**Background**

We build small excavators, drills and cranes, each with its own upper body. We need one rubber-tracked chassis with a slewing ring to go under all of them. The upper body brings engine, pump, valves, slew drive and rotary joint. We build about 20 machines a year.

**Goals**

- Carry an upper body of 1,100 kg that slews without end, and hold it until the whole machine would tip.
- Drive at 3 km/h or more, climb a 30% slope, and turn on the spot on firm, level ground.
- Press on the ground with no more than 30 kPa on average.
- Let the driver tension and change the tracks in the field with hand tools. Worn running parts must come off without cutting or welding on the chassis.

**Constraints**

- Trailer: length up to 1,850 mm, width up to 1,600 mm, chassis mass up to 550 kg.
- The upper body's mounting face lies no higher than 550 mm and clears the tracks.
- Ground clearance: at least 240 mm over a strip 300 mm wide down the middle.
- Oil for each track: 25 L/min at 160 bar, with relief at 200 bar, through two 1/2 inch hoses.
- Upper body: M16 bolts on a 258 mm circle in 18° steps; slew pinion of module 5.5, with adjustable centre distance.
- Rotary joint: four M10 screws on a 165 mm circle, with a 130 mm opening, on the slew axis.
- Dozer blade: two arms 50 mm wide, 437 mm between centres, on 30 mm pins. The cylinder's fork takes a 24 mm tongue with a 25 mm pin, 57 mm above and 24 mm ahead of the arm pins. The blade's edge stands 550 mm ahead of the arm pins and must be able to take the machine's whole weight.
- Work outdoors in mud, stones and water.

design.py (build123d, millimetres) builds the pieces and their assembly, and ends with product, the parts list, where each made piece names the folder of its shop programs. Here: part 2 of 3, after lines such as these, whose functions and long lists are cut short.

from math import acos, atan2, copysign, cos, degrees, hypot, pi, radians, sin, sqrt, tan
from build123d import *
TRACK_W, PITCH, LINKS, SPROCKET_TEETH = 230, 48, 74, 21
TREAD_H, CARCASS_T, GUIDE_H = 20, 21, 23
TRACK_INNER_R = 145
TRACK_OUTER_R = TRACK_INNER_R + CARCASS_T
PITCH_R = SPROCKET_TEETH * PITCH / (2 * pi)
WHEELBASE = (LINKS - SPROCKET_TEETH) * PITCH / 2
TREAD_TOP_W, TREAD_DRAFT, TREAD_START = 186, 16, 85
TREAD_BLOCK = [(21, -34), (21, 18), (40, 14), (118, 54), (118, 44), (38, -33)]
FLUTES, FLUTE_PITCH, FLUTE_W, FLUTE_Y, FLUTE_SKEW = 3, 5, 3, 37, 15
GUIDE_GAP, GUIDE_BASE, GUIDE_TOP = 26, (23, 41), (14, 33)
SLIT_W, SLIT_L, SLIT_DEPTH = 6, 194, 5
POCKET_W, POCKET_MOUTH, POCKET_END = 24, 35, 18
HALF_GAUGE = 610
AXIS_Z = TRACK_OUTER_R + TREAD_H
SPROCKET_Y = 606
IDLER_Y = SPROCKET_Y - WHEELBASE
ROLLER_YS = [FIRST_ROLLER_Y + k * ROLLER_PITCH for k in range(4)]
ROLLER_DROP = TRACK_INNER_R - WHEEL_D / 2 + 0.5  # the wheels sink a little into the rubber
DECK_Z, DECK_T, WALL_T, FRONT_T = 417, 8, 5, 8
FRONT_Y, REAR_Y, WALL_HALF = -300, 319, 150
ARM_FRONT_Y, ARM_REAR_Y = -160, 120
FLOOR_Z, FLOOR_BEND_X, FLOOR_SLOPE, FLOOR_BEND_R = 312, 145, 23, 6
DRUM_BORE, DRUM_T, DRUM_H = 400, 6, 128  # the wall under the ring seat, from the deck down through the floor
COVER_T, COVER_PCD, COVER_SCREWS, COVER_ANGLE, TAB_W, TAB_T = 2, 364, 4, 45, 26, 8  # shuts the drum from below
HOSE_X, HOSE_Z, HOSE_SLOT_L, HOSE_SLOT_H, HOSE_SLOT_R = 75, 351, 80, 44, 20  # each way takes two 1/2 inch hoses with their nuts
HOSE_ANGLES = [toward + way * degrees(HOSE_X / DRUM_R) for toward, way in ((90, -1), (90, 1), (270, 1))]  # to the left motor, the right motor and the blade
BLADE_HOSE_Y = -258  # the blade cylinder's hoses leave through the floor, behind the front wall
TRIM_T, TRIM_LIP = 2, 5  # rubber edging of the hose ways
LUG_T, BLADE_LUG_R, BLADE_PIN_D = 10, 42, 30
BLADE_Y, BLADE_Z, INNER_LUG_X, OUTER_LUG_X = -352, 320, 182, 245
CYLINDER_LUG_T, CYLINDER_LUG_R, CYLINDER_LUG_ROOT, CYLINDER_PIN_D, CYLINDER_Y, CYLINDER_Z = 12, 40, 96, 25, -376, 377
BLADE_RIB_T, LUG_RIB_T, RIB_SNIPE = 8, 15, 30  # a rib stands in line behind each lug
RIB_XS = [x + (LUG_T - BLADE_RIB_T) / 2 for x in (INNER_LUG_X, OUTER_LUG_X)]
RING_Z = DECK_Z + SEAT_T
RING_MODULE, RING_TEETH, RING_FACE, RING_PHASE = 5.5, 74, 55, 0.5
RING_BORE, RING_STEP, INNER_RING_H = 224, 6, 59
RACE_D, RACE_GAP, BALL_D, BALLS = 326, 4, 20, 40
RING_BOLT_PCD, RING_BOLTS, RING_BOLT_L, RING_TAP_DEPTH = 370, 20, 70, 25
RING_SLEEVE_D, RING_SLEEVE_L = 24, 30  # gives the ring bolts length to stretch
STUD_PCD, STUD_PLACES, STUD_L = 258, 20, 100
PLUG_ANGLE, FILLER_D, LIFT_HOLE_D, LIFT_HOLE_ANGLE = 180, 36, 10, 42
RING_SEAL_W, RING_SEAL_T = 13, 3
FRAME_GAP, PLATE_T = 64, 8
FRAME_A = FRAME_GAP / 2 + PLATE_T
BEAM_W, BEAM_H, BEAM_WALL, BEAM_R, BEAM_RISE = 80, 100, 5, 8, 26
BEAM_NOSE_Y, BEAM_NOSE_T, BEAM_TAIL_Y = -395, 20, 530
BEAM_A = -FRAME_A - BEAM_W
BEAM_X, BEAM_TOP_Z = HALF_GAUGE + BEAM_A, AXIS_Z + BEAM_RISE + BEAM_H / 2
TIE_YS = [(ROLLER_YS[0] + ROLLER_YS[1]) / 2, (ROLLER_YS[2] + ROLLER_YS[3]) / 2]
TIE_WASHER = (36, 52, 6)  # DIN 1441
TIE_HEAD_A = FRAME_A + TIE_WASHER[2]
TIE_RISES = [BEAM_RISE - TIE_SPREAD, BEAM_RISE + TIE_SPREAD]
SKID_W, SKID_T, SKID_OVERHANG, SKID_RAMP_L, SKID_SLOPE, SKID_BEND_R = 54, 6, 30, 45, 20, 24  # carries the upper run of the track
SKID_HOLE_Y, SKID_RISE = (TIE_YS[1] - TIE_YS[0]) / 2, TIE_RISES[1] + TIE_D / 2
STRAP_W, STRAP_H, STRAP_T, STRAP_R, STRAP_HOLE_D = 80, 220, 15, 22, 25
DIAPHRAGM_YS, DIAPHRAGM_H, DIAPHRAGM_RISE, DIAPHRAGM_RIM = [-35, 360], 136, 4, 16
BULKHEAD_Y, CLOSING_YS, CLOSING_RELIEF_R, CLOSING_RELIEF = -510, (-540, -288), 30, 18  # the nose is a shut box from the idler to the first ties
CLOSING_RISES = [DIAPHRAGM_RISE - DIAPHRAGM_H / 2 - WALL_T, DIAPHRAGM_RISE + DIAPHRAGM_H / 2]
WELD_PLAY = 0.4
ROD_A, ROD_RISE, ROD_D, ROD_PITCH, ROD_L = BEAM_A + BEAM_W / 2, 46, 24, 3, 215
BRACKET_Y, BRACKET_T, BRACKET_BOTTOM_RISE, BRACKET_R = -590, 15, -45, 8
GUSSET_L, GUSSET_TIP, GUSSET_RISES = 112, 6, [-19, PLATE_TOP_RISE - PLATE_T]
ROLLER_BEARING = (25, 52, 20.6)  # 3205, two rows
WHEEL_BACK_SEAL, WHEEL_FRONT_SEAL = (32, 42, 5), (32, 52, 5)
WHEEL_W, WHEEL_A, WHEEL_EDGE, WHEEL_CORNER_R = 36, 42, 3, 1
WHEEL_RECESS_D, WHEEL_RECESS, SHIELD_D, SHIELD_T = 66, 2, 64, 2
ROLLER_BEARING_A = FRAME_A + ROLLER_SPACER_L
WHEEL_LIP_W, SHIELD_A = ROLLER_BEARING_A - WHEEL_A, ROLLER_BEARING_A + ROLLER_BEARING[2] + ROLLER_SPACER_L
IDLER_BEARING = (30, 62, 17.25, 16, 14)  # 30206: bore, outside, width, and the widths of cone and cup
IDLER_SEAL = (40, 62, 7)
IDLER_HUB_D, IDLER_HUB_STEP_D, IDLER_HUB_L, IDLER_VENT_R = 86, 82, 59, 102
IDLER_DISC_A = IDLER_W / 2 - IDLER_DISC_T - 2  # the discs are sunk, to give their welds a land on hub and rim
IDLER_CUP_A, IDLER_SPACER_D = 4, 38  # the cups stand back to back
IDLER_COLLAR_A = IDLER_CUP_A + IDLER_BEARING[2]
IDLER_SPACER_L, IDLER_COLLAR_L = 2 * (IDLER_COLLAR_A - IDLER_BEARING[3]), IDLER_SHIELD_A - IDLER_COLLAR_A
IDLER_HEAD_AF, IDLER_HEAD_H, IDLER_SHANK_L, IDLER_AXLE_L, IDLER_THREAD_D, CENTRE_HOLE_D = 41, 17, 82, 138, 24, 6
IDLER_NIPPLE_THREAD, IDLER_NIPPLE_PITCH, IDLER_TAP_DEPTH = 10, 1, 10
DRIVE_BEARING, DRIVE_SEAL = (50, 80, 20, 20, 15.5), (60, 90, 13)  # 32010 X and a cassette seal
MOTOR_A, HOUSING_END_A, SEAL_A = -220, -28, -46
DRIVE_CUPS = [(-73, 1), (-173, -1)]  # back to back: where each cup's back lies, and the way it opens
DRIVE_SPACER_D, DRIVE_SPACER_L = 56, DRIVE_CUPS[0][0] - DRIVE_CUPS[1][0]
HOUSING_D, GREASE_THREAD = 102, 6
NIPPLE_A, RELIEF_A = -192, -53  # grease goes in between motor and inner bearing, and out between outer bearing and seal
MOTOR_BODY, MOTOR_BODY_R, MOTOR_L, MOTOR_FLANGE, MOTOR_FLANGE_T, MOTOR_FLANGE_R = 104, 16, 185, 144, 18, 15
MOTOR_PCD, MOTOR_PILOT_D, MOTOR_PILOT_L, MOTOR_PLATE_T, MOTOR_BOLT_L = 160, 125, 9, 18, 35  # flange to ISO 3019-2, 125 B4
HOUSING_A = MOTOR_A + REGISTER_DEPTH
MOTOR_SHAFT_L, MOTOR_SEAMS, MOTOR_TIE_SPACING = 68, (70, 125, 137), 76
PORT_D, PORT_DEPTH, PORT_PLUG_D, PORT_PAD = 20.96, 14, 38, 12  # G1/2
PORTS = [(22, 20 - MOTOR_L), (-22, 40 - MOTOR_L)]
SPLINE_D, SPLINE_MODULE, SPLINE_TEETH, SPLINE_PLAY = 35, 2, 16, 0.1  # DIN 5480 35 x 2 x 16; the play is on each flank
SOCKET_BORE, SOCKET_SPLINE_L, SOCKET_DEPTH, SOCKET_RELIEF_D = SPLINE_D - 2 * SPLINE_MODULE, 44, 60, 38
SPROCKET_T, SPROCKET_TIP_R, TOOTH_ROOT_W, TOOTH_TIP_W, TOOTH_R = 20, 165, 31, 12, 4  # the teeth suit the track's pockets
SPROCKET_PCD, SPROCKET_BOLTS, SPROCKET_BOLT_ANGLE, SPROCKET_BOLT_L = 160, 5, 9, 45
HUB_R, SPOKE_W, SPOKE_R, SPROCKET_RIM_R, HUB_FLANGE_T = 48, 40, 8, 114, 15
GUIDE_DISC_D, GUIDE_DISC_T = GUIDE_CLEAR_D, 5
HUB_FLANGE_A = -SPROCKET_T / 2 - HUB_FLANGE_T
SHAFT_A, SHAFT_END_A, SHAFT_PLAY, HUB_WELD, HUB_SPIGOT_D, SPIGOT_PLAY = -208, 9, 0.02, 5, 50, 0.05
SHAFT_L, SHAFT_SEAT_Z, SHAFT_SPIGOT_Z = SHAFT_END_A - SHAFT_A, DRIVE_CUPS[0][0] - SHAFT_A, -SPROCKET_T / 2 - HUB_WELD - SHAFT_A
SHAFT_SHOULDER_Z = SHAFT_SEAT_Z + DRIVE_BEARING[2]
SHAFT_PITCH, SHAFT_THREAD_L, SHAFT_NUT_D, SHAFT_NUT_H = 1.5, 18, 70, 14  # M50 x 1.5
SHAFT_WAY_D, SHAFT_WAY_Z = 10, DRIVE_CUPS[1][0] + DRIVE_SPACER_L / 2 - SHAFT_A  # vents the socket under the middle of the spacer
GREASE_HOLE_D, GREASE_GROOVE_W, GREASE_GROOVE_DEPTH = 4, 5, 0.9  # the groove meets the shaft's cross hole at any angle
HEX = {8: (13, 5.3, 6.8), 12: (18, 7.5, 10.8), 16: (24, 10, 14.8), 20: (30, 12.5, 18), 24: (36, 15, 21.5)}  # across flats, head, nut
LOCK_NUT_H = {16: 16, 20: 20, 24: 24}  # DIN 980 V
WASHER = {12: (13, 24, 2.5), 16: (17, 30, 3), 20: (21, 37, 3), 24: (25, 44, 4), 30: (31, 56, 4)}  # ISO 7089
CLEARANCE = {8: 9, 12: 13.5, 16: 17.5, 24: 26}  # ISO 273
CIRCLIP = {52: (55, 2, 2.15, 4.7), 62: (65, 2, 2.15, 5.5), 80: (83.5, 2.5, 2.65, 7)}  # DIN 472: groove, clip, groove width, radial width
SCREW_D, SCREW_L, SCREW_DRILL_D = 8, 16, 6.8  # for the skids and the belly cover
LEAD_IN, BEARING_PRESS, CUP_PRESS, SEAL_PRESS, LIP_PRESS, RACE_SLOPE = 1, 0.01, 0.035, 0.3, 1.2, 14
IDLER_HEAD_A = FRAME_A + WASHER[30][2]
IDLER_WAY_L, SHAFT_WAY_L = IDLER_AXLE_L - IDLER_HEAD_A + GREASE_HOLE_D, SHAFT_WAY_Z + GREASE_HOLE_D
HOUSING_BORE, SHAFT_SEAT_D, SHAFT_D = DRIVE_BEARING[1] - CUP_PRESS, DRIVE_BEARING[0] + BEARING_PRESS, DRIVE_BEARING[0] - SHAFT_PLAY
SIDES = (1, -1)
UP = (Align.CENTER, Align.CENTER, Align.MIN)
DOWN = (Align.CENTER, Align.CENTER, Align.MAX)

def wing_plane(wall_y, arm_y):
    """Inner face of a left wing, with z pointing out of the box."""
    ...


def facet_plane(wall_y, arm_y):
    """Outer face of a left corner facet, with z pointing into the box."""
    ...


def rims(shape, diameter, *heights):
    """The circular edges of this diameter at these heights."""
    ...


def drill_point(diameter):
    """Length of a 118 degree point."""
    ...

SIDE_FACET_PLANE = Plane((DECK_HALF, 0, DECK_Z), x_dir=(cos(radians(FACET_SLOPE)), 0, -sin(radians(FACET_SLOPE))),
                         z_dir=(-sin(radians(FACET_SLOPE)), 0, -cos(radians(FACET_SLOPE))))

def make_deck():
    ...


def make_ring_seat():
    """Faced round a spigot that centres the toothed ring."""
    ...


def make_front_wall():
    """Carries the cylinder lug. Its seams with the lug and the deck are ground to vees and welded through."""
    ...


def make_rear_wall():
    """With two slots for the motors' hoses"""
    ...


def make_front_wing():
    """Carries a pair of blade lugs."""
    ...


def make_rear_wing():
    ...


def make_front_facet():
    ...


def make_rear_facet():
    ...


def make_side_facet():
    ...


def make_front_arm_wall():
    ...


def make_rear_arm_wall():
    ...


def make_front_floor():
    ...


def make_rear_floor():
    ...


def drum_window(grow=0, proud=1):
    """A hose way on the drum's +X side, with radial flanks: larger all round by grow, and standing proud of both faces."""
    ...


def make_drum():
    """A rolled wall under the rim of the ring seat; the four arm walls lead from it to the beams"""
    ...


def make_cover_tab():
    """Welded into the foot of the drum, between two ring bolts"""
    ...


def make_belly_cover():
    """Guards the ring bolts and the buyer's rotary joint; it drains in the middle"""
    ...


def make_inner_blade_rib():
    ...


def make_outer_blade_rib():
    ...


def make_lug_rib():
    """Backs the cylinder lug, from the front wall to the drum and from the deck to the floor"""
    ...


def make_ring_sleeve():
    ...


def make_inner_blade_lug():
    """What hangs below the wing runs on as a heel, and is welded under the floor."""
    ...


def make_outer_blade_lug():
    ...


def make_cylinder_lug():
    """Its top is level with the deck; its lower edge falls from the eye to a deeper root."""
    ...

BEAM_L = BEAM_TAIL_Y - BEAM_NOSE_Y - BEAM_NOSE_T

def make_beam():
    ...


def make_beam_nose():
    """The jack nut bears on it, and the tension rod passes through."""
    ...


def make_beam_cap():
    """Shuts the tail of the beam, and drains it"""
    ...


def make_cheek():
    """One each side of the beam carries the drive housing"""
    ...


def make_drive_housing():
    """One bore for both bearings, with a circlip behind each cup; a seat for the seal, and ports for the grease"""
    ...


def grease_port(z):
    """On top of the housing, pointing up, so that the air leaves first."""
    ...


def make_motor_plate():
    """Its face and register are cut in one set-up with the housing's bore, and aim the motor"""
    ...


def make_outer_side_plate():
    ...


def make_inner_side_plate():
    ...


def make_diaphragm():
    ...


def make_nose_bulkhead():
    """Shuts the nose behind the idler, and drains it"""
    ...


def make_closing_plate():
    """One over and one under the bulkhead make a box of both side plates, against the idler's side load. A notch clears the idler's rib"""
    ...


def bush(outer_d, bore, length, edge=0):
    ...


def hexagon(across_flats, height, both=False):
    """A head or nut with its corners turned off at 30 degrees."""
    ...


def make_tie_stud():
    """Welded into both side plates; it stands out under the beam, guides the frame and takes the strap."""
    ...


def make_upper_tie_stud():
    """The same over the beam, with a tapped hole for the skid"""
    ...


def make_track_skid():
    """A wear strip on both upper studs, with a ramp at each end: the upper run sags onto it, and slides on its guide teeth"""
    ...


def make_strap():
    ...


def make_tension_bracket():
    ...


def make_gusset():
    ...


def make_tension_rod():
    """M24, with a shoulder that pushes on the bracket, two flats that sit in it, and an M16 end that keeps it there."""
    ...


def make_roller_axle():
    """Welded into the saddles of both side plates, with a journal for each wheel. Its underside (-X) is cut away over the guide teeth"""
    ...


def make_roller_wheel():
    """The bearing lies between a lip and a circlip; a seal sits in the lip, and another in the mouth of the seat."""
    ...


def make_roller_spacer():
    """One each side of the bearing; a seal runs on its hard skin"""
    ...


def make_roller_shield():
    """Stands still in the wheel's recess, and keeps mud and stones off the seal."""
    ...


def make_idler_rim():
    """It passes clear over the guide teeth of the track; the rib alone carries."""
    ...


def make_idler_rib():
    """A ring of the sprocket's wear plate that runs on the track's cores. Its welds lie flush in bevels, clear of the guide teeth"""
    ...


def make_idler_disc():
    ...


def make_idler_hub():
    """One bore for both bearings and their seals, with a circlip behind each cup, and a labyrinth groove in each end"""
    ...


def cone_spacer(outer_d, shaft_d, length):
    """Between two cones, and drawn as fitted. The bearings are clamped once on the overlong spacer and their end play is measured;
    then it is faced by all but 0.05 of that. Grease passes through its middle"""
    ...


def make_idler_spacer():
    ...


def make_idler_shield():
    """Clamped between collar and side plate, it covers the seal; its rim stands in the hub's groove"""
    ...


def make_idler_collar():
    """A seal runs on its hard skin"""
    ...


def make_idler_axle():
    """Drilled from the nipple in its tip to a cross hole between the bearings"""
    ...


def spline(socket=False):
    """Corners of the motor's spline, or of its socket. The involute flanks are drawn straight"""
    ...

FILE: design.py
def make_drive_shaft():
    """From the motor outward: splined socket, thread and sliding seat, tight seat, land for seal and flange, and the sprocket's spigot.
    A way from the socket's floor to a cross hole lets the grease run through the spline"""
    spigot_d = HUB_SPIGOT_D - SPIGOT_PLAY
    steps = [(DRIVE_BEARING[0], 0, SHAFT_THREAD_L), (SHAFT_D, SHAFT_THREAD_L, SHAFT_SEAT_Z), (SHAFT_SEAT_D, SHAFT_SEAT_Z, SHAFT_SHOULDER_Z),
             (DRIVE_SEAL[0], SHAFT_SHOULDER_Z, SHAFT_SPIGOT_Z), (spigot_d, SHAFT_SPIGOT_Z, SHAFT_L)]
    with BuildPart() as shaft:
        with BuildSketch(Plane.XZ):
            Polygon((0, 0), *[(d / 2, z) for d, *ends in steps for z in ends], (0, SHAFT_L), align=None)
        revolve(axis=Axis.Z)
        Cylinder(SOCKET_BORE / 2, SOCKET_DEPTH, align=UP, mode=Mode.SUBTRACT)
        with Locations((0, 0, SOCKET_SPLINE_L)):
            Cylinder(SOCKET_RELIEF_D / 2, SOCKET_DEPTH - SOCKET_SPLINE_L, align=UP, mode=Mode.SUBTRACT)
        chamfer(rims(shaft, DRIVE_BEARING[0], 0) + rims(shaft, SOCKET_BORE, 0) + rims(shaft, DRIVE_SEAL[0], SHAFT_SHOULDER_Z) + rims(shaft, spigot_d, SHAFT_L), LEAD_IN)
        with BuildSketch():
            Polygon(*spline(socket=True), align=None)
        extrude(amount=SOCKET_SPLINE_L, mode=Mode.SUBTRACT)
        Cylinder(SHAFT_WAY_D / 2, SHAFT_WAY_L, align=UP, mode=Mode.SUBTRACT)
        with Locations((0, 0, SHAFT_WAY_L)):
            Cone(SHAFT_WAY_D / 2, 0, drill_point(SHAFT_WAY_D), align=UP, mode=Mode.SUBTRACT)
        with Locations(Plane.YZ), Locations((0, SHAFT_WAY_Z)):
            Hole(GREASE_HOLE_D / 2)
        with Locations((0, 0, SHAFT_L)):
            Cone(0, CENTRE_HOLE_D / 2, CENTRE_HOLE_D / 2 / tan(pi / 6), align=DOWN, mode=Mode.SUBTRACT)
    return shaft.part


def make_drive_spacer():
    return cone_spacer(DRIVE_SPACER_D, DRIVE_BEARING[0], DRIVE_SPACER_L)


def spokes(length):
    """A hub with a round-ended spoke through each bolt of the sprocket."""
    with BuildSketch() as star:
        Circle(HUB_R)
        with PolarLocations(length / 2, SPROCKET_BOLTS, SPROCKET_BOLT_ANGLE):
            SlotCenterToCenter(length, SPOKE_W)
    return star.sketch


def make_hub_flange():
    """Welded onto the drive shaft from both sides; its five arms carry the sprocket"""
    with BuildPart() as flange:
        with BuildSketch() as outline:
            add(spokes(SPROCKET_PCD / 2))
            fillet([v for v in outline.vertices() if abs(hypot(v.X, v.Y) - HUB_R) < 0.01 and v.Y], SPOKE_R)
        extrude(amount=HUB_FLANGE_T)
        Hole((DRIVE_SEAL[0] + WELD_PLAY) / 2)
        with PolarLocations(SPROCKET_PCD / 2, SPROCKET_BOLTS, SPROCKET_BOLT_ANGLE):
            Hole(16 / 2)
    return flange.part


def make_sprocket():
    foot = (TRACK_INNER_R ** 2 - TOOTH_ROOT_W ** 2 / 4) ** 0.5
    with BuildSketch() as windows:
        Circle(SPROCKET_RIM_R)
        add(spokes(SPROCKET_RIM_R), mode=Mode.SUBTRACT)
        fillet(windows.vertices(), SPOKE_R)
    with BuildPart() as sprocket:
        with BuildSketch() as outline:
            Circle(TRACK_INNER_R)
            with PolarLocations(0, SPROCKET_TEETH):
                Polygon((foot, -TOOTH_ROOT_W / 2), (SPROCKET_TIP_R, -TOOTH_TIP_W / 2), (SPROCKET_TIP_R, TOOTH_TIP_W / 2), (foot, TOOTH_ROOT_W / 2), align=None)
            fillet(outline.vertices(), TOOTH_R)
            add(windows.sketch, mode=Mode.SUBTRACT)
        extrude(amount=SPROCKET_T / 2, both=True)
        Hole(HUB_SPIGOT_D / 2)
        with PolarLocations(SPROCKET_PCD / 2, SPROCKET_BOLTS, SPROCKET_BOLT_ANGLE):
            Hole(CLEARANCE[16] / 2)
    return sprocket.part


def make_guide_disc():
    """Covers the shaft's end and the sprocket's windows; its rim passes clear over the outer guide teeth."""
    with BuildPart() as disc:
        with BuildSketch():
            Circle(GUIDE_DISC_D / 2)
            with PolarLocations(SPROCKET_PCD / 2, SPROCKET_BOLTS, SPROCKET_BOLT_ANGLE):
                Circle(CLEARANCE[16] / 2, mode=Mode.SUBTRACT)
        extrude(amount=GUIDE_DISC_T)
    return disc.part


# Bought: track

def on_loop(s):
    """The place s along the track's pitch line, from the top of the idler rearward; its z points outward from an axle's height."""
    half = WHEELBASE + pi * PITCH_R
    laps, s = divmod(s, half)
    turn = degrees(max(s - WHEELBASE, 0) / PITCH_R)
    return Rot(180 * laps, 0, 0) * Pos(0, min(s, WHEELBASE) - WHEELBASE / 2, 0) * Rot(-turn, 0, 0)


def band(radius, width):
    with BuildPart() as solid:
        with BuildSketch(Plane.YZ):
            SlotCenterToCenter(WHEELBASE, 2 * radius)
        extrude(amount=width / 2, both=True)
    return solid.part


def tread_block(hand):
    with BuildPart() as block:
        with BuildSketch(Plane.XY.offset(AXIS_Z + 1)):
            Polygon(*[(hand * x, y) for x, y in TREAD_BLOCK[::-hand]], align=None)
        extrude(amount=AXIS_Z - TRACK_INNER_R - 3, dir=(0, 0, -1), taper=-TREAD_DRAFT)
    return block.part


def shoulder_flutes(hand):
    """The vees that run down the outer shoulder of a tread block, and leave fine ribs between them."""
    top, foot = Vector(hand * TREAD_TOP_W / 2, -FLUTE_SKEW / 2, AXIS_Z), Vector(hand * (TRACK_W / 2 - 1), FLUTE_SKEW / 2, TRACK_OUTER_R - 1)
    with BuildPart() as flutes:
        with BuildSketch(Plane((top + foot) / 2, x_dir=(foot - top).cross(Vector(hand, 0, 1)), z_dir=foot - top)):
            with GridLocations(FLUTE_PITCH, 0, FLUTES, 1):
                RegularPolygon(FLUTE_W / 2, 4)
        extrude(amount=2 * TREAD_H, both=True)
    return flutes.part


def guide_tooth(hand):
    with BuildPart() as tooth:
        with BuildSketch(Plane.YZ.offset(hand * (GUIDE_GAP + GUIDE_BASE[0]) / 2)):
            Polygon((-GUIDE_BASE[1] / 2, TRACK_INNER_R + 1), (-GUIDE_TOP[1] / 2, TRACK_INNER_R - GUIDE_H), (GUIDE_TOP[1] / 2, TRACK_INNER_R - GUIDE_H),
                    (GUIDE_BASE[1] / 2, TRACK_INNER_R + 1), align=None)
        extrude(amount=GUIDE_BASE[0] / 2, both=True)
        with BuildSketch(Plane.XZ):
            inner = GUIDE_GAP / 2
            section = [(inner, TRACK_INNER_R + 1), (inner + 1, TRACK_INNER_R - GUIDE_H), (inner + 1 + GUIDE_TOP[0], TRACK_INNER_R - GUIDE_H), (inner + GUIDE_BASE[0], TRACK_INNER_R + 1)]
            Polygon(*[(hand * x, z) for x, z in section], align=None)
        extrude(amount=PITCH, both=True, mode=Mode.INTERSECT)
    return tooth.part


def make_track():
    """Staggered tread blocks outside; guide teeth, flex slits and sprocket pockets inside.
    Its upper run, which sags a few mm onto the skid, is drawn straight, and its steel cores and cords are drawn as rubber"""
    pockets = [on_loop(PITCH / 2 + k * PITCH) for k in range(LINKS)]
    cores = [on_loop(k * PITCH) for k in range(LINKS)]
    with BuildPart() as crown:
        add(band(AXIS_Z, TRACK_W - 2))
        chamfer(crown.edges().group_by(Axis.X)[0] + crown.edges().group_by(Axis.X)[-1], (TRACK_W - 2 - TREAD_TOP_W) / 2)
    with BuildPart() as slit:
        with Locations((0, 0, TRACK_INNER_R)):
            Box(SLIT_L, SLIT_W, 2 * SLIT_DEPTH)
    with BuildPart() as pocket:
        with BuildSketch(Plane.YZ):
            Polygon((-POCKET_MOUTH / 2, TRACK_INNER_R - 2), (POCKET_MOUTH / 2, TRACK_INNER_R - 2), (POCKET_END / 2, TRACK_OUTER_R + 4), (-POCKET_END / 2, TRACK_OUTER_R + 4), align=None)
        extrude(amount=POCKET_W / 2, both=True)
    blocks, flutes, teeth = ([shape(hand) for hand in SIDES] for shape in (tread_block, shoulder_flutes, guide_tooth))
    tread = [((on_loop(TREAD_START + k * PITCH) * blocks[k % 2]) & crown.part) - on_loop(TREAD_START + FLUTE_Y + k * PITCH) * flutes[k % 2] for k in range(LINKS)]
    with BuildPart() as track:
        add(band(TRACK_OUTER_R, TRACK_W))
        add(band(TRACK_INNER_R, TRACK_W), mode=Mode.SUBTRACT)
        add(tread + [place * tooth for place in cores for tooth in teeth])
        add([place * slit.part for place in pockets], mode=Mode.SUBTRACT)
        add([place * pocket.part for place in pockets], mode=Mode.SUBTRACT)
    return track.part


# Bought: slewing ring

BALL_Z = (RING_STEP + RING_FACE) / 2
STUD_ANGLES = [PLUG_ANGLE + k * 360 / STUD_PLACES for k in range(1, STUD_PLACES)]
NIPPLE_ANGLES = [PLUG_ANGLE + way * (90 + 180 / STUD_PLACES) for way in SIDES]


def make_toothed_ring():
    pitch_r = RING_MODULE * RING_TEETH / 2
    half_tooth = pi / 2 / RING_TEETH
    flank = [(pitch_r - 1.25 * RING_MODULE, 1.46 * half_tooth), (pitch_r, half_tooth), (pitch_r + RING_MODULE, 0.49 * half_tooth)]
    at = lambda r, angle: (r * cos(angle), r * sin(angle))
    with BuildPart() as ring:
        with BuildSketch():
            with BuildLine():
                for k in range(RING_TEETH):
                    middle = radians(RING_PHASE) + 4 * k * half_tooth
                    rising, falling = [at(r, middle - a) for r, a in flank], [at(r, middle + a) for r, a in reversed(flank)]
                    ThreePointArc(*rising)
                    Line(rising[-1], falling[0])
                    ThreePointArc(*falling)
                    Line(falling[-1], at(flank[0][0], middle + 4 * half_tooth - flank[0][1]))
            make_face()
        extrude(amount=RING_FACE)
        Hole((RACE_D + RACE_GAP) / 2)
        with Locations((0, 0, BALL_Z)):
            Torus(RACE_D / 2, BALL_D / 2 + 0.1, mode=Mode.SUBTRACT)
        with PolarLocations(RING_BOLT_PCD / 2, RING_BOLTS):
            Cylinder(12 / 2, RING_TAP_DEPTH, align=UP, mode=Mode.SUBTRACT)
        with Locations((0, 0, RING_FACE)), PolarLocations(RING_BOLT_PCD / 2, 4, LIFT_HOLE_ANGLE):
            Hole(LIFT_HOLE_D / 2, 1.5 * LIFT_HOLE_D)
    return ring.part


def make_turning_ring():
    """The inner ring, with the plug through which the balls are filled and two grease nipples."""
    with BuildPart() as ring:
        with Locations((0, 0, RING_STEP)):
            Cylinder((RACE_D - RACE_GAP) / 2, INNER_RING_H, align=UP)
        Hole(RING_BORE / 2)
        chamfer(ring.edges().filter_by(GeomType.CIRCLE), LEAD_IN)
        with Locations((0, 0, BALL_Z)):
            Torus(RACE_D / 2, BALL_D / 2 + 0.1, mode=Mode.SUBTRACT)
        with Locations(*[Rot(0, 0, angle) * Pos(STUD_PCD / 2, 0, 0) for angle in STUD_ANGLES]):
            Hole(16 / 2)
        with BuildSketch(Plane.YZ.rotated((0, 0, PLUG_ANGLE))):
            with Locations((0, BALL_Z + RING_STEP)):
                Circle(FILLER_D / 2 + 1)
                Circle(FILLER_D / 2, mode=Mode.SUBTRACT)
        extrude(amount=RING_BORE / 2 + 2, mode=Mode.SUBTRACT)
        with Locations(*[Rot(0, 0, angle) * Pos(RING_BORE / 2 + 1, 0, BALL_Z) * Rot(0, -90, 0) for angle in NIPPLE_ANGLES]):
            Cylinder(5, 5, align=UP)
            Cylinder(3, 13, align=UP)
    return ring.part


def make_ball_row():
    """The balls with their plastic spacers"""
    with BuildPart() as row:
        Torus(RACE_D / 2, BALL_D / 3)
        with PolarLocations(RACE_D / 2, BALLS, 180 / BALLS):
            Sphere(BALL_D / 2, rotation=(90, 0, 0))
    return row.part


def make_upper_ring_seal():
    return bush(RACE_D - RACE_GAP + 2 * RING_SEAL_W, RACE_D - RACE_GAP, RING_SEAL_T)


def make_lower_ring_seal():
    return bush(RACE_D + RACE_GAP, RACE_D + RACE_GAP - 2 * RING_SEAL_W, RING_SEAL_T)


# Bought: travel motor. Its z points along the shaft from the flange's face, its x up.

def make_motor_case():
    half = MOTOR_BODY / 2
    with BuildPart() as case:
        with BuildSketch():
            RectangleRounded(MOTOR_BODY, MOTOR_BODY, MOTOR_BODY_R)
        extrude(amount=-MOTOR_L)
        chamfer(case.edges().group_by(Axis.Z)[0], 2)
        with BuildSketch(*[Plane.XY.offset(-z) for z in MOTOR_SEAMS]):
            Rectangle(MOTOR_FLANGE, MOTOR_FLANGE)
            RectangleRounded(MOTOR_BODY - 2, MOTOR_BODY - 2, MOTOR_BODY_R - 1, mode=Mode.SUBTRACT)
        extrude(amount=1, mode=Mode.SUBTRACT)
        with BuildSketch():
            RectangleRounded(MOTOR_FLANGE, MOTOR_FLANGE, MOTOR_FLANGE_R)
            with PolarLocations(MOTOR_PCD / 2, 4, 45):
                Circle(CLEARANCE[12] / 2, mode=Mode.SUBTRACT)
        extrude(amount=-MOTOR_FLANGE_T)
        Cylinder(MOTOR_PILOT_D / 2 - 0.025, MOTOR_PILOT_L, align=UP)
        with BuildSketch(Plane.YZ.offset(half - MOTOR_BODY_R)):
            SlotCenterPoint(Vector(PORTS[0]) / 2 + Vector(PORTS[1]) / 2, PORTS[0], PORT_PLUG_D + 1)
        extrude(amount=MOTOR_BODY_R + PORT_PAD)
        with Locations(Plane.YZ.offset(half + PORT_PAD)), Locations(*PORTS):
            Hole(PORT_D / 2, PORT_DEPTH + 2)
        with BuildSketch(Plane.XY.offset(-MOTOR_L)):
            with GridLocations(MOTOR_TIE_SPACING, MOTOR_TIE_SPACING, 2, 2):
                RegularPolygon(8, 6, major_radius=False)
            RegularPolygon(9.5, 6, major_radius=False)
        extrude(amount=-9)
        with Locations((0, 0, MOTOR_PILOT_L)):
            Hole(SPLINE_D / 2 + 0.05, MOTOR_SEAMS[0])
        with Locations((0, 0, -MOTOR_SEAMS[0] / 2)):
            Cylinder(SPLINE_D + 0.05, MOTOR_FLANGE_T + 0.1, mode=Mode.SUBTRACT)
    return case.part


def make_motor_shaft():
    with BuildPart() as shaft:
        with BuildSketch():
            Polygon(*spline(), align=None)
        extrude(amount=MOTOR_SHAFT_L)
        with BuildSketch(Plane.XZ):
            Polygon((SPLINE_D / 2 - 3, MOTOR_SHAFT_L), (SPLINE_D / 2, MOTOR_SHAFT_L - 3), (SPLINE_D / 2, MOTOR_SHAFT_L), align=None)
        revolve(axis=Axis.Z, mode=Mode.SUBTRACT)
        with Locations((0, 0, MOTOR_PILOT_L)):
            Cylinder(SPLINE_D / 2, MOTOR_SEAMS[0] - 0.1, align=DOWN)
        with Locations((0, 0, -MOTOR_SEAMS[0] / 2)):
            Cylinder(SPLINE_D, MOTOR_FLANGE_T)
    return shaft.part


def make_port_plug():
    with BuildPart() as plug:
        Cylinder(PORT_PLUG_D / 2, 6, align=UP)
        fillet(rims(plug, PORT_PLUG_D, 6), 2)
        Cylinder(PORT_D / 2, PORT_DEPTH, align=DOWN)
    return plug.part


# Bought: standard parts

def make_bolt(d, length):
    with BuildPart() as bolt:
        add(hexagon(*HEX[d][:2]))
        Cylinder(d / 2, length, align=DOWN)
        chamfer(rims(bolt, d, -length), 0.6)
    return bolt.part


def make_nut(d):
    with BuildPart() as nut:
        add(hexagon(HEX[d][0], HEX[d][2], both=True))
        Hole(d / 2)
    return nut.part


def make_lock_nut(d):
    """All metal; its cone is squeezed onto the thread."""
    across_flats, height = HEX[d][0], LOCK_NUT_H[d]
    with BuildPart() as nut:
        add(hexagon(across_flats, 0.8 * height, both=True))
        with Locations((0, 0, height)):
            Cone(across_flats / 2 - 1, d / 2 + 2, 0.2 * height, align=DOWN)
        Hole(d / 2)
    return nut.part


def make_washer(d):
    bore, outer_d, thickness = WASHER[d]
    return bush(outer_d, bore, thickness)


def make_shaft_nut():
    """A slotted round nut with a nylon insert; it clamps both cones and their spacer on the drive shaft."""
    with BuildPart() as nut:
        Cylinder(SHAFT_NUT_D / 2, SHAFT_NUT_H, align=UP)
        chamfer(nut.edges().filter_by(GeomType.CIRCLE), 2)
        Hole(DRIVE_BEARING[0] / 2)
        with PolarLocations(SHAFT_NUT_D / 2, 4):
            Box(5, 6, SHAFT_NUT_H, align=UP, mode=Mode.SUBTRACT)
    return nut.part


def make_grease_fitting(nipple=True):
    """A cone nipple, or a relief valve with a plain cap."""
    with BuildPart() as fitting:
        add(hexagon(7, 3))
        Cylinder(GREASE_THREAD / 2, 5.5, align=DOWN)
        Cylinder(2.5 if nipple else 3, 8, align=UP)
        if nipple:
            with Locations((0, 0, 8)):
                Sphere(3.25)
    return fitting.part


def make_idler_nipple():
    """A flush nipple, which stones don't knock off."""
    with BuildPart() as nipple:
        add(hexagon(11, 3))
        Cylinder(IDLER_NIPPLE_THREAD / 2, 6.5, align=DOWN)
        with Locations((0, 0, 3)):
            Cone(1, 3, 2, align=DOWN, mode=Mode.SUBTRACT)
    return nipple.part


def make_inner_race(bore, outer_d, width):
    """A bought bearing is drawn as two plain rings, without rolling bodies and seals"""
    return bush(bore + 0.32 * (outer_d - bore), bore, width)


def make_outer_race(bore, outer_d, width):
    return bush(outer_d, bore + 0.32 * (outer_d - bore) + 0.5, width)


def race_r(bore, outer_d, z):
    """Radius of a taper bearing's outer raceway, at z from the cup's back."""
    return outer_d / 2 - 0.2 * (outer_d - bore) + z * tan(radians(RACE_SLOPE))


def make_cone(bore, outer_d, width, cone_w, cup_w):
    """The inner ring of a taper bearing with its rollers, between which the grease passes. They are drawn as cylinders, without their cage"""
    front, roller_d = width - cone_w, 0.2 * (outer_d - bore)
    under_race = lambda z, depth: (race_r(bore, outer_d, z) - depth / cos(radians(RACE_SLOPE)), z)
    (rib_r, _), (roller_r, roller_z) = under_race(cup_w, 0.7 * roller_d), under_race((front + cup_w) / 2, roller_d / 2 + 0.25)
    with BuildPart() as cone:
        with BuildSketch(Plane.XZ):
            Polygon((bore / 2, front), under_race(front, roller_d), under_race(cup_w, roller_d), (rib_r, cup_w), (rib_r, width), (bore / 2, width), align=None)
        revolve(axis=Axis.Z)
        with PolarLocations(roller_r, int(2 * pi * roller_r / (roller_d + 2))), Locations((0, 0, roller_z)):
            Cylinder(roller_d / 2, cup_w - front - 2, rotation=(0, RACE_SLOPE, 0))
    return cone.part


def make_cup(bore, outer_d, width, cone_w, cup_w):
    with BuildPart() as cup:
        Cylinder(outer_d / 2, cup_w, align=UP)
        Cone(race_r(bore, outer_d, 0), race_r(bore, outer_d, cup_w), cup_w, align=UP, mode=Mode.SUBTRACT)
    return cup.part


def make_circlip(bore):
    groove_d, thickness, _, width = CIRCLIP[bore]
    with BuildPart() as clip:
        Cylinder(groove_d / 2, thickness, align=UP)
        with Locations((width / 5, 0)):
            Hole(groove_d / 2 - width * 4 / 5)
        Box(groove_d, bore / 4, 3 * thickness, align=(Align.MIN, Align.CENTER, Align.CENTER), mode=Mode.SUBTRACT)
    return clip.part


def make_lip_seal(bore, seat_d, width, dust_lip=True):
    """Open at z = 0, where its main lip points; the dust lip is at its back."""
    outer_r, lip_r, heel_r = (seat_d + SEAL_PRESS) / 2, (bore - LIP_PRESS) / 2, bore / 2 + 0.5
    back_lip = [(lip_r, width - 0.8), (lip_r, width - 1.3)] if dust_lip else []
    with BuildPart() as seal:
        with BuildSketch(Plane.XZ):
            Polygon((outer_r, 0), (outer_r, width), (heel_r, width), *back_lip, (heel_r, width / 2), (lip_r, 1.5), (lip_r, 1),
                    (heel_r + 1, 1), (heel_r + 1.5, width - 1.5), (outer_r - 1.5, width - 1.5), (outer_r - 1.5, 0), align=None)
        revolve(axis=Axis.Z)
    return seal.part


def make_shaft_seal():
    """A cassette seal: its lips run inside it, on a sleeve that grips the shaft. Drawn as one ring"""
    bore, seat_d, width = DRIVE_SEAL
    return bush(seat_d + SEAL_PRESS, bore - SEAL_PRESS, width, LEAD_IN)


def make_wall_grommet():
    with BuildPart() as grommet:
        for grow, proud, mode in ((0, 0, Mode.ADD), (-TRIM_T, TRIM_T, Mode.SUBTRACT)):
            with BuildSketch():
                RectangleRounded(HOSE_SLOT_L + 2 * grow, HOSE_SLOT_H + 2 * grow, HOSE_SLOT_R + grow)
            extrude(amount=WALL_T / 2 + proud, both=True, mode=mode)
        with BuildSketch(Plane.XY.offset(WALL_T / 2), Plane.XY.offset(-WALL_T / 2 - TRIM_T)):
            for grow, mode in ((TRIM_LIP, Mode.ADD), (-TRIM_T, Mode.SUBTRACT)):
                RectangleRounded(HOSE_SLOT_L + 2 * grow, HOSE_SLOT_H + 2 * grow, HOSE_SLOT_R + grow, mode=mode)
        extrude(amount=TRIM_T)
    return grommet.part


def make_drum_grommet():
    """The same edging, bent to the drum."""
    outside, wall, neck, way = drum_window(TRIM_LIP, TRIM_T), drum_window(TRIM_LIP + 1, 0), drum_window(), drum_window(-TRIM_T, TRIM_T + 1)
    with BuildPart() as grommet:
        add(outside)
        add(wall - neck, mode=Mode.SUBTRACT)
        add(way, mode=Mode.SUBTRACT)
    return grommet.part


# Places. The left side is +1 and lies toward +X; the right side is -1.

def pair(plane, thickness):
    """A flat piece on the left side, and the same piece turned over on the right."""
    flip = lambda v: Vector(-v.X, v.Y, v.Z)
    return [plane.location, Plane(flip(plane.origin + plane.z_dir * thickness), x_dir=flip(plane.x_dir), z_dir=-flip(plane.z_dir)).location]


def lengthwise(x, y, z):
    """An upright plate along the chassis, growing toward +X."""
    return Plane((x, y, z), x_dir=(0, 1, 0), z_dir=(1, 0, 0))


def crosswise(x, y, z):
    """An upright plate across the chassis, growing forward."""
    return Plane((x, y, z), x_dir=(1, 0, 0), z_dir=(0, -1, 0))


def both_sides(planes, thickness):
    """All the left places, then all the right ones."""
    return [pair(plane, thickness)[k] for k in (0, 1) for plane in planes]


def axial(side, a, y, rise=0, way=1):
    """A round piece on a cross axis, pointing outward (way 1) or inward (-1), with its x up."""
    return Plane((side * (HALF_GAUGE + a), y, AXIS_Z + rise), x_dir=(0, 0, 1), z_dir=(side * way, 0, 0)).location


def on_rod(side, y, way=1):
    return Plane((side * (HALF_GAUGE + ROD_A), y, AXIS_Z + ROD_RISE), x_dir=(1, 0, 0), z_dir=(0, way, 0)).location


def on_drives(a, way=1):
    return [axial(side, a, SPROCKET_Y, 0, way) for side in SIDES]


def on_idlers(a, *ways):
    return [axial(side, way * a, IDLER_Y, 0, way) for side in SIDES for way in ways]


def on_rollers(a, ways=SIDES):
    return [axial(side, way * a, y, -ROLLER_DROP, way) for side in SIDES for y in ROLLER_YS for way in ways]


def on_ties(a, way, rises=TIE_RISES):
    return [axial(side, a, y, rise, way) for side in SIDES for y in TIE_YS for rise in rises]


def on_cups(behind=0):
    """The outer and the inner bearing of each drive."""
    return [axial(side, a - way * behind, SPROCKET_Y, 0, way) for side in SIDES for a, way in DRIVE_CUPS]


def circle_on(places, diameter, count, start=0):
    return [place * Rot(0, 0, start + k * 360 / count) * Pos(diameter / 2, 0, 0) for place in places for k in range(count)]


def each(places, piece):
    return [place * piece for place in places]


if __name__ == "__main__":
    under_deck, beam_z, beam_middle = DECK_Z - DECK_T, AXIS_Z + BEAM_RISE, BEAM_X + BEAM_W / 2
    strap_a = BEAM_A - STRAP_T
    wheel_clip_a = ROLLER_BEARING_A + ROLLER_BEARING[2]
    drum_foot, skids = under_deck - DRUM_H, [Pos(side * HALF_GAUGE, TIE_YS[0] + SKID_HOLE_Y, AXIS_Z + SKID_RISE) * Rot(0, 0, 90) for side in SIDES]
    disc_face_a = SPROCKET_T / 2 + GUIDE_DISC_T
    on_ring, below_deck = Pos(0, 0, RING_Z), lambda depth: [Pos(0, 0, under_deck - depth) * Rot(180, 0, 0)]
    screw, nut, lock_nut = make_bolt(SCREW_D, SCREW_L), make_nut(24), {d: make_lock_nut(d) for d in LOCK_NUT_H}
    washer = {d: make_washer(d) for d in WASHER}
    ports = [motor * Plane.YZ.offset(MOTOR_BODY / 2 + PORT_PAD).location * Pos(*port) for motor in on_drives(MOTOR_A) for port in PORTS]

    assembly = Compound(children=[
        Pos(0, 0, under_deck) * make_deck(),  # Deck-1

        Pos(0, 0, DECK_Z) * make_ring_seat(),  # Ring seat-1
        crosswise(0, FRONT_Y, DECK_Z).location * make_front_wall(),  # Front wall-1
        crosswise(0, REAR_Y + WALL_T, DECK_Z).location * make_rear_wall(),  # Rear wall-1
        Pos(0, 0, FLOOR_Z) * make_front_floor(),  # Front floor-1
        Pos(0, 0, FLOOR_Z) * make_rear_floor(),  # Rear floor-1
        lengthwise(-LUG_RIB_T / 2, FRONT_Y, under_deck).location * make_lug_rib(),  # Lug rib-1
        Pos(0, 0, under_deck) * make_drum(),  # Drum-1
        *each(circle_on([Pos(0, 0, drum_foot)], COVER_PCD, COVER_SCREWS, COVER_ANGLE), make_cover_tab()),  # Cover tab
        Pos(0, 0, drum_foot - COVER_T) * make_belly_cover(),  # Belly cover-1
        *each(circle_on(below_deck(DRUM_H + COVER_T), COVER_PCD, COVER_SCREWS, COVER_ANGLE), screw),  # Cover screw
        *each([Pos(0, 0, HOSE_Z) * Rot(0, 0, angle) for angle in HOSE_ANGLES], make_drum_grommet()),  # Drum grommet
        *each([crosswise(side * HOSE_X, REAR_Y + WALL_T / 2, HOSE_Z).location for side in SIDES], make_wall_grommet()),  # Wall grommet
        Pos(HOSE_X, BLADE_HOSE_Y, FLOOR_Z + WALL_T / 2) * make_wall_grommet(),  # Floor grommet-1
        *each(pair(lengthwise(RIB_XS[0], ARM_FRONT_Y, under_deck), BLADE_RIB_T), make_inner_blade_rib()),  # Inner blade rib
        *each(pair(lengthwise(RIB_XS[1], ARM_FRONT_Y, under_deck), BLADE_RIB_T), make_outer_blade_rib()),  # Outer blade rib
        *each(pair(wing_plane(FRONT_Y, ARM_FRONT_Y), FRONT_T), make_front_wing()),  # Front wing
        *each(pair(wing_plane(REAR_Y, ARM_REAR_Y), WALL_T), make_rear_wing()),  # Rear wing
        *each(pair(facet_plane(FRONT_Y, ARM_FRONT_Y), WALL_T), make_front_facet()),  # Front facet
        *each(pair(facet_plane(REAR_Y, ARM_REAR_Y), WALL_T), make_rear_facet()),  # Rear facet
        *each(pair(SIDE_FACET_PLANE, WALL_T), make_side_facet()),  # Side facet
        *each(pair(crosswise(0, ARM_FRONT_Y + WALL_T, under_deck), WALL_T), make_front_arm_wall()),  # Front arm wall
        *each(pair(crosswise(0, ARM_REAR_Y, under_deck), WALL_T), make_rear_arm_wall()),  # Rear arm wall
        *each(pair(lengthwise(INNER_LUG_X, BLADE_Y, BLADE_Z), LUG_T), make_inner_blade_lug()),  # Inner blade lug
        *each(pair(lengthwise(OUTER_LUG_X, BLADE_Y, BLADE_Z), LUG_T), make_outer_blade_lug()),  # Outer blade lug
        *each(pair(lengthwise(0, CYLINDER_Y, CYLINDER_Z), CYLINDER_LUG_T), make_cylinder_lug()),  # Cylinder lug
        *each(pair(crosswise(beam_middle, BEAM_TAIL_Y, beam_z), BEAM_L), make_beam()),  # Beam
        *each(pair(crosswise(beam_middle, BEAM_NOSE_Y + BEAM_NOSE_T, beam_z), BEAM_NOSE_T), make_beam_nose()),  # Beam nose
        *each(pair(crosswise(beam_middle, BEAM_TAIL_Y + WALL_T, beam_z), WALL_T), make_beam_cap()),  # Beam cap
        *each(both_sides([lengthwise(x, SPROCKET_Y, AXIS_Z) for x in (BEAM_X - PLATE_T, BEAM_X + BEAM_W)], PLATE_T), make_cheek()),  # Cheek
        *each(on_drives(HOUSING_A), make_drive_housing()),  # Drive housing
        *each(on_drives(MOTOR_A), make_motor_plate()),  # Motor plate

        *each(pair(lengthwise(HALF_GAUGE + FRAME_GAP / 2, 0, AXIS_Z), PLATE_T), make_outer_side_plate()),  # Outer side plate
        *each(pair(lengthwise(HALF_GAUGE - FRAME_A, 0, AXIS_Z), PLATE_T), make_inner_side_plate()),  # Inner side plate
        *each(both_sides([crosswise(HALF_GAUGE, y + WALL_T, AXIS_Z + DIAPHRAGM_RISE) for y in DIAPHRAGM_YS], WALL_T), make_diaphragm()),  # Diaphragm
        *each(pair(crosswise(HALF_GAUGE, BULKHEAD_Y + WALL_T, AXIS_Z + DIAPHRAGM_RISE), WALL_T), make_nose_bulkhead()),  # Nose bulkhead
        *each([Pos(side * HALF_GAUGE, CLOSING_YS[0], AXIS_Z + rise) for side in SIDES for rise in CLOSING_RISES], make_closing_plate()),  # Closing plate
        *each(on_ties(TIE_HEAD_A, 1, TIE_RISES[:1]), make_tie_stud()),  # Tie stud
        *each(on_ties(TIE_HEAD_A, 1, TIE_RISES[1:]), make_upper_tie_stud()),  # Upper tie stud
        *each(on_ties(FRAME_A, 1), bush(TIE_WASHER[1], TIE_WASHER[0], TIE_WASHER[2])),  # Tie washer
        *each(skids, make_track_skid()),  # Track skid
        *each([skid * Pos(way * SKID_HOLE_Y, 0, SKID_T) for skid in skids for way in SIDES], screw),  # Skid screw
        *each(pair(crosswise(beam_middle, BRACKET_Y + BRACKET_T, AXIS_Z + ROD_RISE), BRACKET_T), make_tension_bracket()),  # Tension bracket
        *each(both_sides([Plane((HALF_GAUGE - FRAME_A, BRACKET_Y + BRACKET_T, AXIS_Z + rise)) for rise in GUSSET_RISES], PLATE_T), make_gusset()),  # Gusset
        *each(both_sides([lengthwise(BEAM_X - STRAP_T, y, beam_z) for y in TIE_YS], STRAP_T), make_strap()),  # Strap
        *each(on_ties(strap_a, -1), washer[24]),  # Strap washer
        *each(on_ties(strap_a - WASHER[24][2], -1), lock_nut[24]),  # Strap nut
        *each([on_rod(side, BRACKET_Y + BRACKET_T) for side in SIDES], make_tension_rod()),  # Tension rod
        *each([on_rod(side, BRACKET_Y, -1) for side in SIDES], washer[16]),  # Rod washer
        *each([on_rod(side, BRACKET_Y - WASHER[16][2], -1) for side in SIDES], lock_nut[16]),  # Rod nut
        *each([on_rod(side, BEAM_NOSE_Y, -1) for side in SIDES], nut),  # Jack nut

        *each(on_rollers(0, [1]), make_roller_axle()),  # Roller axle
        *each(on_rollers(WHEEL_A), make_roller_wheel()),  # Roller wheel
        *each(on_rollers(ROLLER_BEARING_A), make_inner_race(*ROLLER_BEARING)),  # Roller bearing inner ring
        *each(on_rollers(ROLLER_BEARING_A), make_outer_race(*ROLLER_BEARING)),  # Roller bearing outer ring
        *each(on_rollers(wheel_clip_a), make_circlip(ROLLER_BEARING[1])),  # Roller circlip
        *each([place * Rot(180, 0, 0) for place in on_rollers(WHEEL_A + WHEEL_BACK_SEAL[2])], make_lip_seal(*WHEEL_BACK_SEAL)),  # Roller back seal
        *each(on_rollers(WHEEL_A + WHEEL_W - WHEEL_RECESS - WHEEL_FRONT_SEAL[2]), make_lip_seal(*WHEEL_FRONT_SEAL)),  # Roller front seal
        *each([place for places in zip(on_rollers(FRAME_A), on_rollers(wheel_clip_a)) for place in places], make_roller_spacer()),  # Roller spacer
        *each(on_rollers(SHIELD_A), make_roller_shield()),  # Roller shield
        *each(on_rollers(SHIELD_A + SHIELD_T), washer[20]),  # Roller washer
        *each(on_rollers(SHIELD_A + SHIELD_T + WASHER[20][2]), lock_nut[20]),  # Roller nut

        *each(on_idlers(0, 1), make_idler_rim()),  # Idler rim
        *each(on_idlers(0, 1), make_idler_rib()),  # Idler rib
        *each(on_idlers(0, 1), make_idler_hub()),  # Idler hub
        *each(on_idlers(IDLER_DISC_A, 1, -1), make_idler_disc()),  # Idler disc
        *each(on_idlers(IDLER_CUP_A, 1, -1), make_cone(*IDLER_BEARING)),  # Idler bearing inner ring
        *each(on_idlers(IDLER_CUP_A, 1, -1), make_cup(*IDLER_BEARING)),  # Idler bearing outer ring
        *each(on_idlers(IDLER_CUP_A - CIRCLIP[IDLER_BEARING[1]][1], 1, -1), make_circlip(IDLER_BEARING[1])),  # Idler circlip
        *each([place * Rot(180, 0, 0) for place in on_idlers(IDLER_HUB_L / 2, 1, -1)], make_lip_seal(*IDLER_SEAL, dust_lip=False)),  # Idler seal
        *each(on_idlers(-IDLER_SPACER_L / 2, 1), make_idler_spacer()),  # Idler spacer
        *each(on_idlers(IDLER_COLLAR_A, 1, -1), make_idler_collar()),  # Idler collar
        *each([place * Rot(180, 0, 0) for place in on_idlers(FRAME_GAP / 2, 1, -1)], make_idler_shield()),  # Idler shield
        *each(on_idlers(IDLER_HEAD_A, 1), make_idler_axle()),  # Idler axle
        *each(on_idlers(IDLER_AXLE_L - IDLER_HEAD_A, -1), make_idler_nipple()),  # Idler nipple
        *each(on_idlers(FRAME_A, 1), washer[30]),  # Idler head washer
        *each(on_idlers(FRAME_A, -1), washer[24]),  # Idler nut washer
        *each(on_idlers(FRAME_A + WASHER[24][2], -1), nut),  # Idler nut
        *each(on_idlers(FRAME_A + WASHER[24][2] + HEX[24][2], -1), nut),  # Idler lock nut

        *each(on_drives(MOTOR_A), make_motor_case()),  # Motor case
        *each(on_drives(MOTOR_A), make_motor_shaft()),  # Motor shaft
        *each(ports, make_port_plug()),  # Port plug
        *each(circle_on(on_drives(MOTOR_A - MOTOR_FLANGE_T, -1), MOTOR_PCD, 4, 45), washer[12]),  # Motor washer
        *each(circle_on(on_drives(MOTOR_A - MOTOR_FLANGE_T - WASHER[12][2], -1), MOTOR_PCD, 4, 45), make_bolt(12, MOTOR_BOLT_L)),  # Motor bolt
        *each(on_drives(SHAFT_A), make_drive_shaft()),  # Drive shaft
        *each(on_cups(), make_cone(*DRIVE_BEARING)),  # Drive bearing inner ring
        *each(on_cups(), make_cup(*DRIVE_BEARING)),  # Drive bearing outer ring
        *each(on_cups(CIRCLIP[DRIVE_BEARING[1]][1]), make_circlip(DRIVE_BEARING[1])),  # Drive circlip
        *each(on_drives(DRIVE_CUPS[1][0]), make_drive_spacer()),  # Drive spacer
        *each(on_drives(DRIVE_CUPS[1][0] - DRIVE_BEARING[2], -1), make_shaft_nut()),  # Shaft nut
        *each(on_drives(SEAL_A), make_shaft_seal()),  # Shaft seal
        *each([place * grease_port(NIPPLE_A) for place in on_drives(0)], make_grease_fitting()),  # Grease nipple
        *each([place * grease_port(RELIEF_A) for place in on_drives(0)], make_grease_fitting(nipple=False)),  # Grease relief valve
        *each(on_drives(HUB_FLANGE_A), make_hub_flange()),  # Hub flange
        *each(on_drives(0), make_sprocket()),  # Sprocket
        *each(on_drives(SPROCKET_T / 2), make_guide_disc()),  # Guide disc
        *each(circle_on(on_drives(disc_face_a), SPROCKET_PCD, SPROCKET_BOLTS, SPROCKET_BOLT_ANGLE), washer[16]),  # Sprocket washer
        *each(circle_on(on_drives(disc_face_a + WASHER[16][2]), SPROCKET_PCD, SPROCKET_BOLTS, SPROCKET_BOLT_ANGLE), make_bolt(16, SPROCKET_BOLT_L)),  # Sprocket bolt
        *each([Pos(side * HALF_GAUGE, SPROCKET_Y - WHEELBASE / 2, AXIS_Z) for side in SIDES], make_track()),  # Track

        on_ring * make_toothed_ring(),  # Slewing bearing toothed ring-1
        on_ring * make_turning_ring(),  # Slewing bearing inner ring-1
        on_ring * Pos(0, 0, BALL_Z) * make_ball_row(),  # Slewing bearing balls-1
        on_ring * Pos(0, 0, RING_FACE) * make_upper_ring_seal(),  # Upper ring seal-1
        on_ring * Pos(0, 0, RING_STEP - RING_SEAL_T) * make_lower_ring_seal(),  # Lower ring seal-1
        *each([Rot(0, 0, angle) * Pos(STUD_PCD / 2, 0, RING_Z + RING_STEP) * Rot(180, 0, 0) for angle in STUD_ANGLES], make_bolt(16, STUD_L)),  # Turntable bolt
        *each(circle_on(below_deck(0), RING_BOLT_PCD, RING_BOLTS), make_ring_sleeve()),  # Ring sleeve
        *each(circle_on(below_deck(RING_SLEEVE_L), RING_BOLT_PCD, RING_BOLTS), washer[12]),  # Ring washer
        *each(circle_on(below_deck(RING_SLEEVE_L + WASHER[12][2]), RING_BOLT_PCD, RING_BOLTS), make_bolt(12, RING_BOLT_L)),  # Ring bolt
    ])

    GREY, STEEL = "#9aa6a8 paint", "structural steel S355"
    PLATE_PIECES = ["Deck", "Ring seat", "Front wall", "Rear wall", "Front floor", "Rear floor", "Lug rib", "Drum", "Cover tab", "Belly cover", "Inner blade rib",
                    "Outer blade rib", "Front wing", "Rear wing", "Front facet", "Rear facet", "Side facet", "Front arm wall", "Rear arm wall", "Inner blade lug",
                    "Outer blade lug", "Cylinder lug", "Beam", "Beam nose", "Beam cap", "Cheek", "Drive housing", "Motor plate", "Outer side plate",
                    "Inner side plate", "Diaphragm", "Nose bulkhead", "Closing plate", "Tie stud", "Upper tie stud", "Tension bracket", "Gusset", "Roller axle",
                    "Roller shield", "Idler rim", "Idler hub", "Idler disc", "Hub flange", "Guide disc"]
    # No paint lies in a bolted stack: its faces are masked, and these bolts, nuts and washers are fitted bare and painted over once they are tight
    PAINTED = {"material": "bolt steel 23MnB4", "finish": GREY}
    SLEWING_RING = "slewing ring, four-point ball bearing 418 x 224 x 65, 74 teeth of module 5.5"
    MOTOR = "orbital hydraulic motor 400 cm3, 870 N m at 160 bar, square flange with 125 mm pilot, splined shaft DIN 5480 W35 x 2 x 16"

    def made(name, material=STEEL, finish=GREY, **more):
        return {name: {"folder": name.lower().replace(" ", "_"), "material": material, "finish": finish, **more}}

    def bought(what, *names, **more):
        return {name: {"bought": what, **more} for name in names}

    def thread(d, pitch, start, end, male=False):
        return {"male": male, "d": d, "pitch": pitch, "from": list(start), "to": list(end)}

    def lock_nuts(d, pitch, grams, *names):
        return bought(f"all-metal self-locking nut DIN 980 V M{d}", *names, grams=grams, threads=[thread(d, pitch, (0, 0, 0), (0, 0, LOCK_NUT_H[d]))], **PAINTED)

    def bearing(what, place, inner_grams, outer_grams):
        rings = {"inner": inner_grams, "outer": outer_grams}
        return {f"{place} bearing {ring} ring": {"bought": what, "material": "bearing steel 100Cr6", "finish": "steel", "grams": grams} for ring, grams in rings.items()}

    def seal(kind, sizes, name, grams):
        return bought(f"{kind} {' x '.join(map(str, sizes))}", name, material="rubber NBR", finish="black rubber", grams=grams)

    def at_angle(diameter, angle, z):
        return (diameter / 2 * cos(radians(angle)), diameter / 2 * sin(radians(angle)), z)

    def copies(piece, count, group=0):
        """The names of one side's (or one station's) copies."""
        return [f"{piece}-{group * count + k + 1}" for k in range(count)]

    def of(group, *pieces):
        """The copies of these pieces in one group; a piece is its name, or its name and its count in the group."""
        return [name for piece in pieces for name in (copies(piece, 1, group) if isinstance(piece, str) else copies(*piece, group))]

    def join(how, first, *others):
        return [[first, other, how] for other in others]

    def put(names, way, travel, **more):
        return {"put": [names] if isinstance(names, str) else names, "from": list(way), "travel": travel, **more}

    ring_threads = [thread(12, 1.75, at_angle(RING_BOLT_PCD, k * 360 / RING_BOLTS, 0), at_angle(RING_BOLT_PCD, k * 360 / RING_BOLTS, RING_TAP_DEPTH)) for k in range(RING_BOLTS)]
    stud_threads = [thread(16, 2, at_angle(STUD_PCD, angle, RING_STEP), at_angle(STUD_PCD, angle, RING_STEP + INNER_RING_H)) for angle in STUD_ANGLES]
    port_face = MOTOR_BODY / 2 + PORT_PAD
    port_threads = [thread(PORT_D, 1.814, (port_face, y, z), (port_face - PORT_DEPTH - 2, y, z)) for y, z in PORTS]
    grease_threads = [thread(GREASE_THREAD, 1, (0, 0, 0), (0, 0, -5.5), True)]
    pieces = {
        **{name: entry for plate in PLATE_PIECES for name, entry in made(plate).items()},
        **made("Tension rod", "steel C45", "blackened steel"),
        **made("Roller wheel", "steel C45"),
        **made("Roller spacer", "hardened shaft steel", "chrome"),
        **made("Ring sleeve", "steel C45", "zinc steel"),
        **made("Idler rib", "wear steel 450 HB"),
        **made("Idler spacer", "steel C45", "steel"),
        **made("Idler shield", "steel C45", "zinc steel"),
        **made("Idler collar", "hardened shaft steel", "chrome"),
        **made("Idler axle", "steel C45", threads=[thread(IDLER_THREAD_D, 3, (0, 0, -IDLER_SHANK_L), (0, 0, -IDLER_AXLE_L), True),
                                                   thread(IDLER_NIPPLE_THREAD, IDLER_NIPPLE_PITCH, (0, 0, -IDLER_AXLE_L), (0, 0, IDLER_TAP_DEPTH - IDLER_AXLE_L))]),
        **made("Drive shaft", "alloy steel 42CrMo4", threads=[thread(DRIVE_BEARING[0], SHAFT_PITCH, (0, 0, 0), (0, 0, SHAFT_THREAD_L), True)]),
        **made("Drive spacer", finish="steel"),
        **made("Track skid", "wear steel 450 HB"),
        **made("Sprocket", "wear steel 450 HB"),
        **made("Strap", "wear steel 450 HB"),
        **bought("rubber track 230 x 48 x 74, steel cores and cords", "Track", material="rubber", finish="#3a3a37 rubber", grams=59000),
        **bought(SLEWING_RING, "Slewing bearing toothed ring", material="alloy steel 42CrMo4", finish="steel", grams=17400, threads=ring_threads),
        **bought(SLEWING_RING, "Slewing bearing inner ring", material="alloy steel 42CrMo4", finish="steel", grams=16500, threads=stud_threads),
        **bought(SLEWING_RING, "Slewing bearing balls", material="bearing steel 100Cr6", finish="steel", grams=1350),
        **bought(SLEWING_RING, "Upper ring seal", "Lower ring seal", material="rubber NBR", finish="black rubber", grams=50),
        **bought(MOTOR, "Motor case", material="cast iron", finish="#1f2b25 paint", grams=12000, threads=port_threads),
        **bought(MOTOR, "Motor shaft", material="alloy steel 42CrMo4", finish="steel", grams=900),
        **bought("screw plug G1/2 with flange", "Port plug", material="HDPE", finish="white plastic", grams=10,
                 threads=[thread(PORT_D, 1.814, (0, 0, 0), (0, 0, -PORT_DEPTH), True)]),
        **bearing("double-row angular contact ball bearing 3205-2RS, 25 x 52 x 20.6", "Roller", 60, 120),
        **bearing("tapered roller bearing 30206, 30 x 62 x 17.25", "Idler", 150, 80),
        **bearing("tapered roller bearing 32010 X, 50 x 80 x 20", "Drive", 240, 130),
        **bought("circlip DIN 472 52 x 2", "Roller circlip", material="spring steel", finish="blackened steel", grams=8, flexible=True),
        **bought("circlip DIN 472 62 x 2", "Idler circlip", material="spring steel", finish="blackened steel", grams=11, flexible=True),
        **bought("circlip DIN 472 80 x 2.5", "Drive circlip", material="spring steel", finish="blackened steel", grams=22, flexible=True),
        # The wheels are packed with grease for life
        **seal("shaft seal with dust lip DIN 3760 AS", WHEEL_BACK_SEAL, "Roller back seal", 6),
        **seal("shaft seal with dust lip DIN 3760 AS", WHEEL_FRONT_SEAL, "Roller front seal", 13),
        # The idlers' seals point their lips outward: mud shuts them, and fresh grease lifts them and flushes both bearings and both labyrinths
        **seal("shaft seal DIN 3760 A", IDLER_SEAL, "Idler seal", 22),
        **bought("flush grease nipple DIN 3405 A M10 x 1", "Idler nipple", material="free-cutting steel 11SMnPb30", finish="zinc steel", grams=5,
                 threads=[thread(IDLER_NIPPLE_THREAD, IDLER_NIPPLE_PITCH, (0, 0, 0), (0, 0, -6.5), True)]),
        # The drives' bearings are packed and their splines pasted with MoS2 when they are fitted. Then each housing is pumped full of
        # semi-fluid grease, NLGI 00, which floods the spline and has to pass both bearings before the relief valve weeps
        **seal("cassette shaft seal for mud", DRIVE_SEAL, "Shaft seal", 150),
        **bought("grease nipple DIN 71412 A M6", "Grease nipple", material="free-cutting steel 11SMnPb30", finish="zinc steel", grams=3, threads=grease_threads),
        **bought("grease relief valve M6, 0.5 bar", "Grease relief valve", material="free-cutting steel 11SMnPb30", finish="zinc steel", grams=3, threads=grease_threads),
        **bought("self-locking slotted nut GUK M50 x 1.5", "Shaft nut", material="steel C45", finish="zinc steel", grams=190,
                 threads=[thread(DRIVE_BEARING[0], SHAFT_PITCH, (0, 0, 0), (0, 0, SHAFT_NUT_H))]),  # 250 N m
        **bought(f"oval grommet for a slot {HOSE_SLOT_L} x {HOSE_SLOT_H}", "Wall grommet", "Drum grommet", "Floor grommet", material="rubber CR", finish="black rubber", grams=12),
        **bought(f"ISO4017 M16x{SPROCKET_BOLT_L}", "Sprocket bolt", **PAINTED),  # 8.8, 180 N m, with thread lock
        **bought(f"ISO4017 M16x{STUD_L}", "Turntable bolt", finish="zinc steel"),  # 10.9, 250 N m, with thread lock
        **bought(f"ISO4017 M12x{RING_BOLT_L}", "Ring bolt"),  # 10.9, greased, 110 N m, tightened crosswise
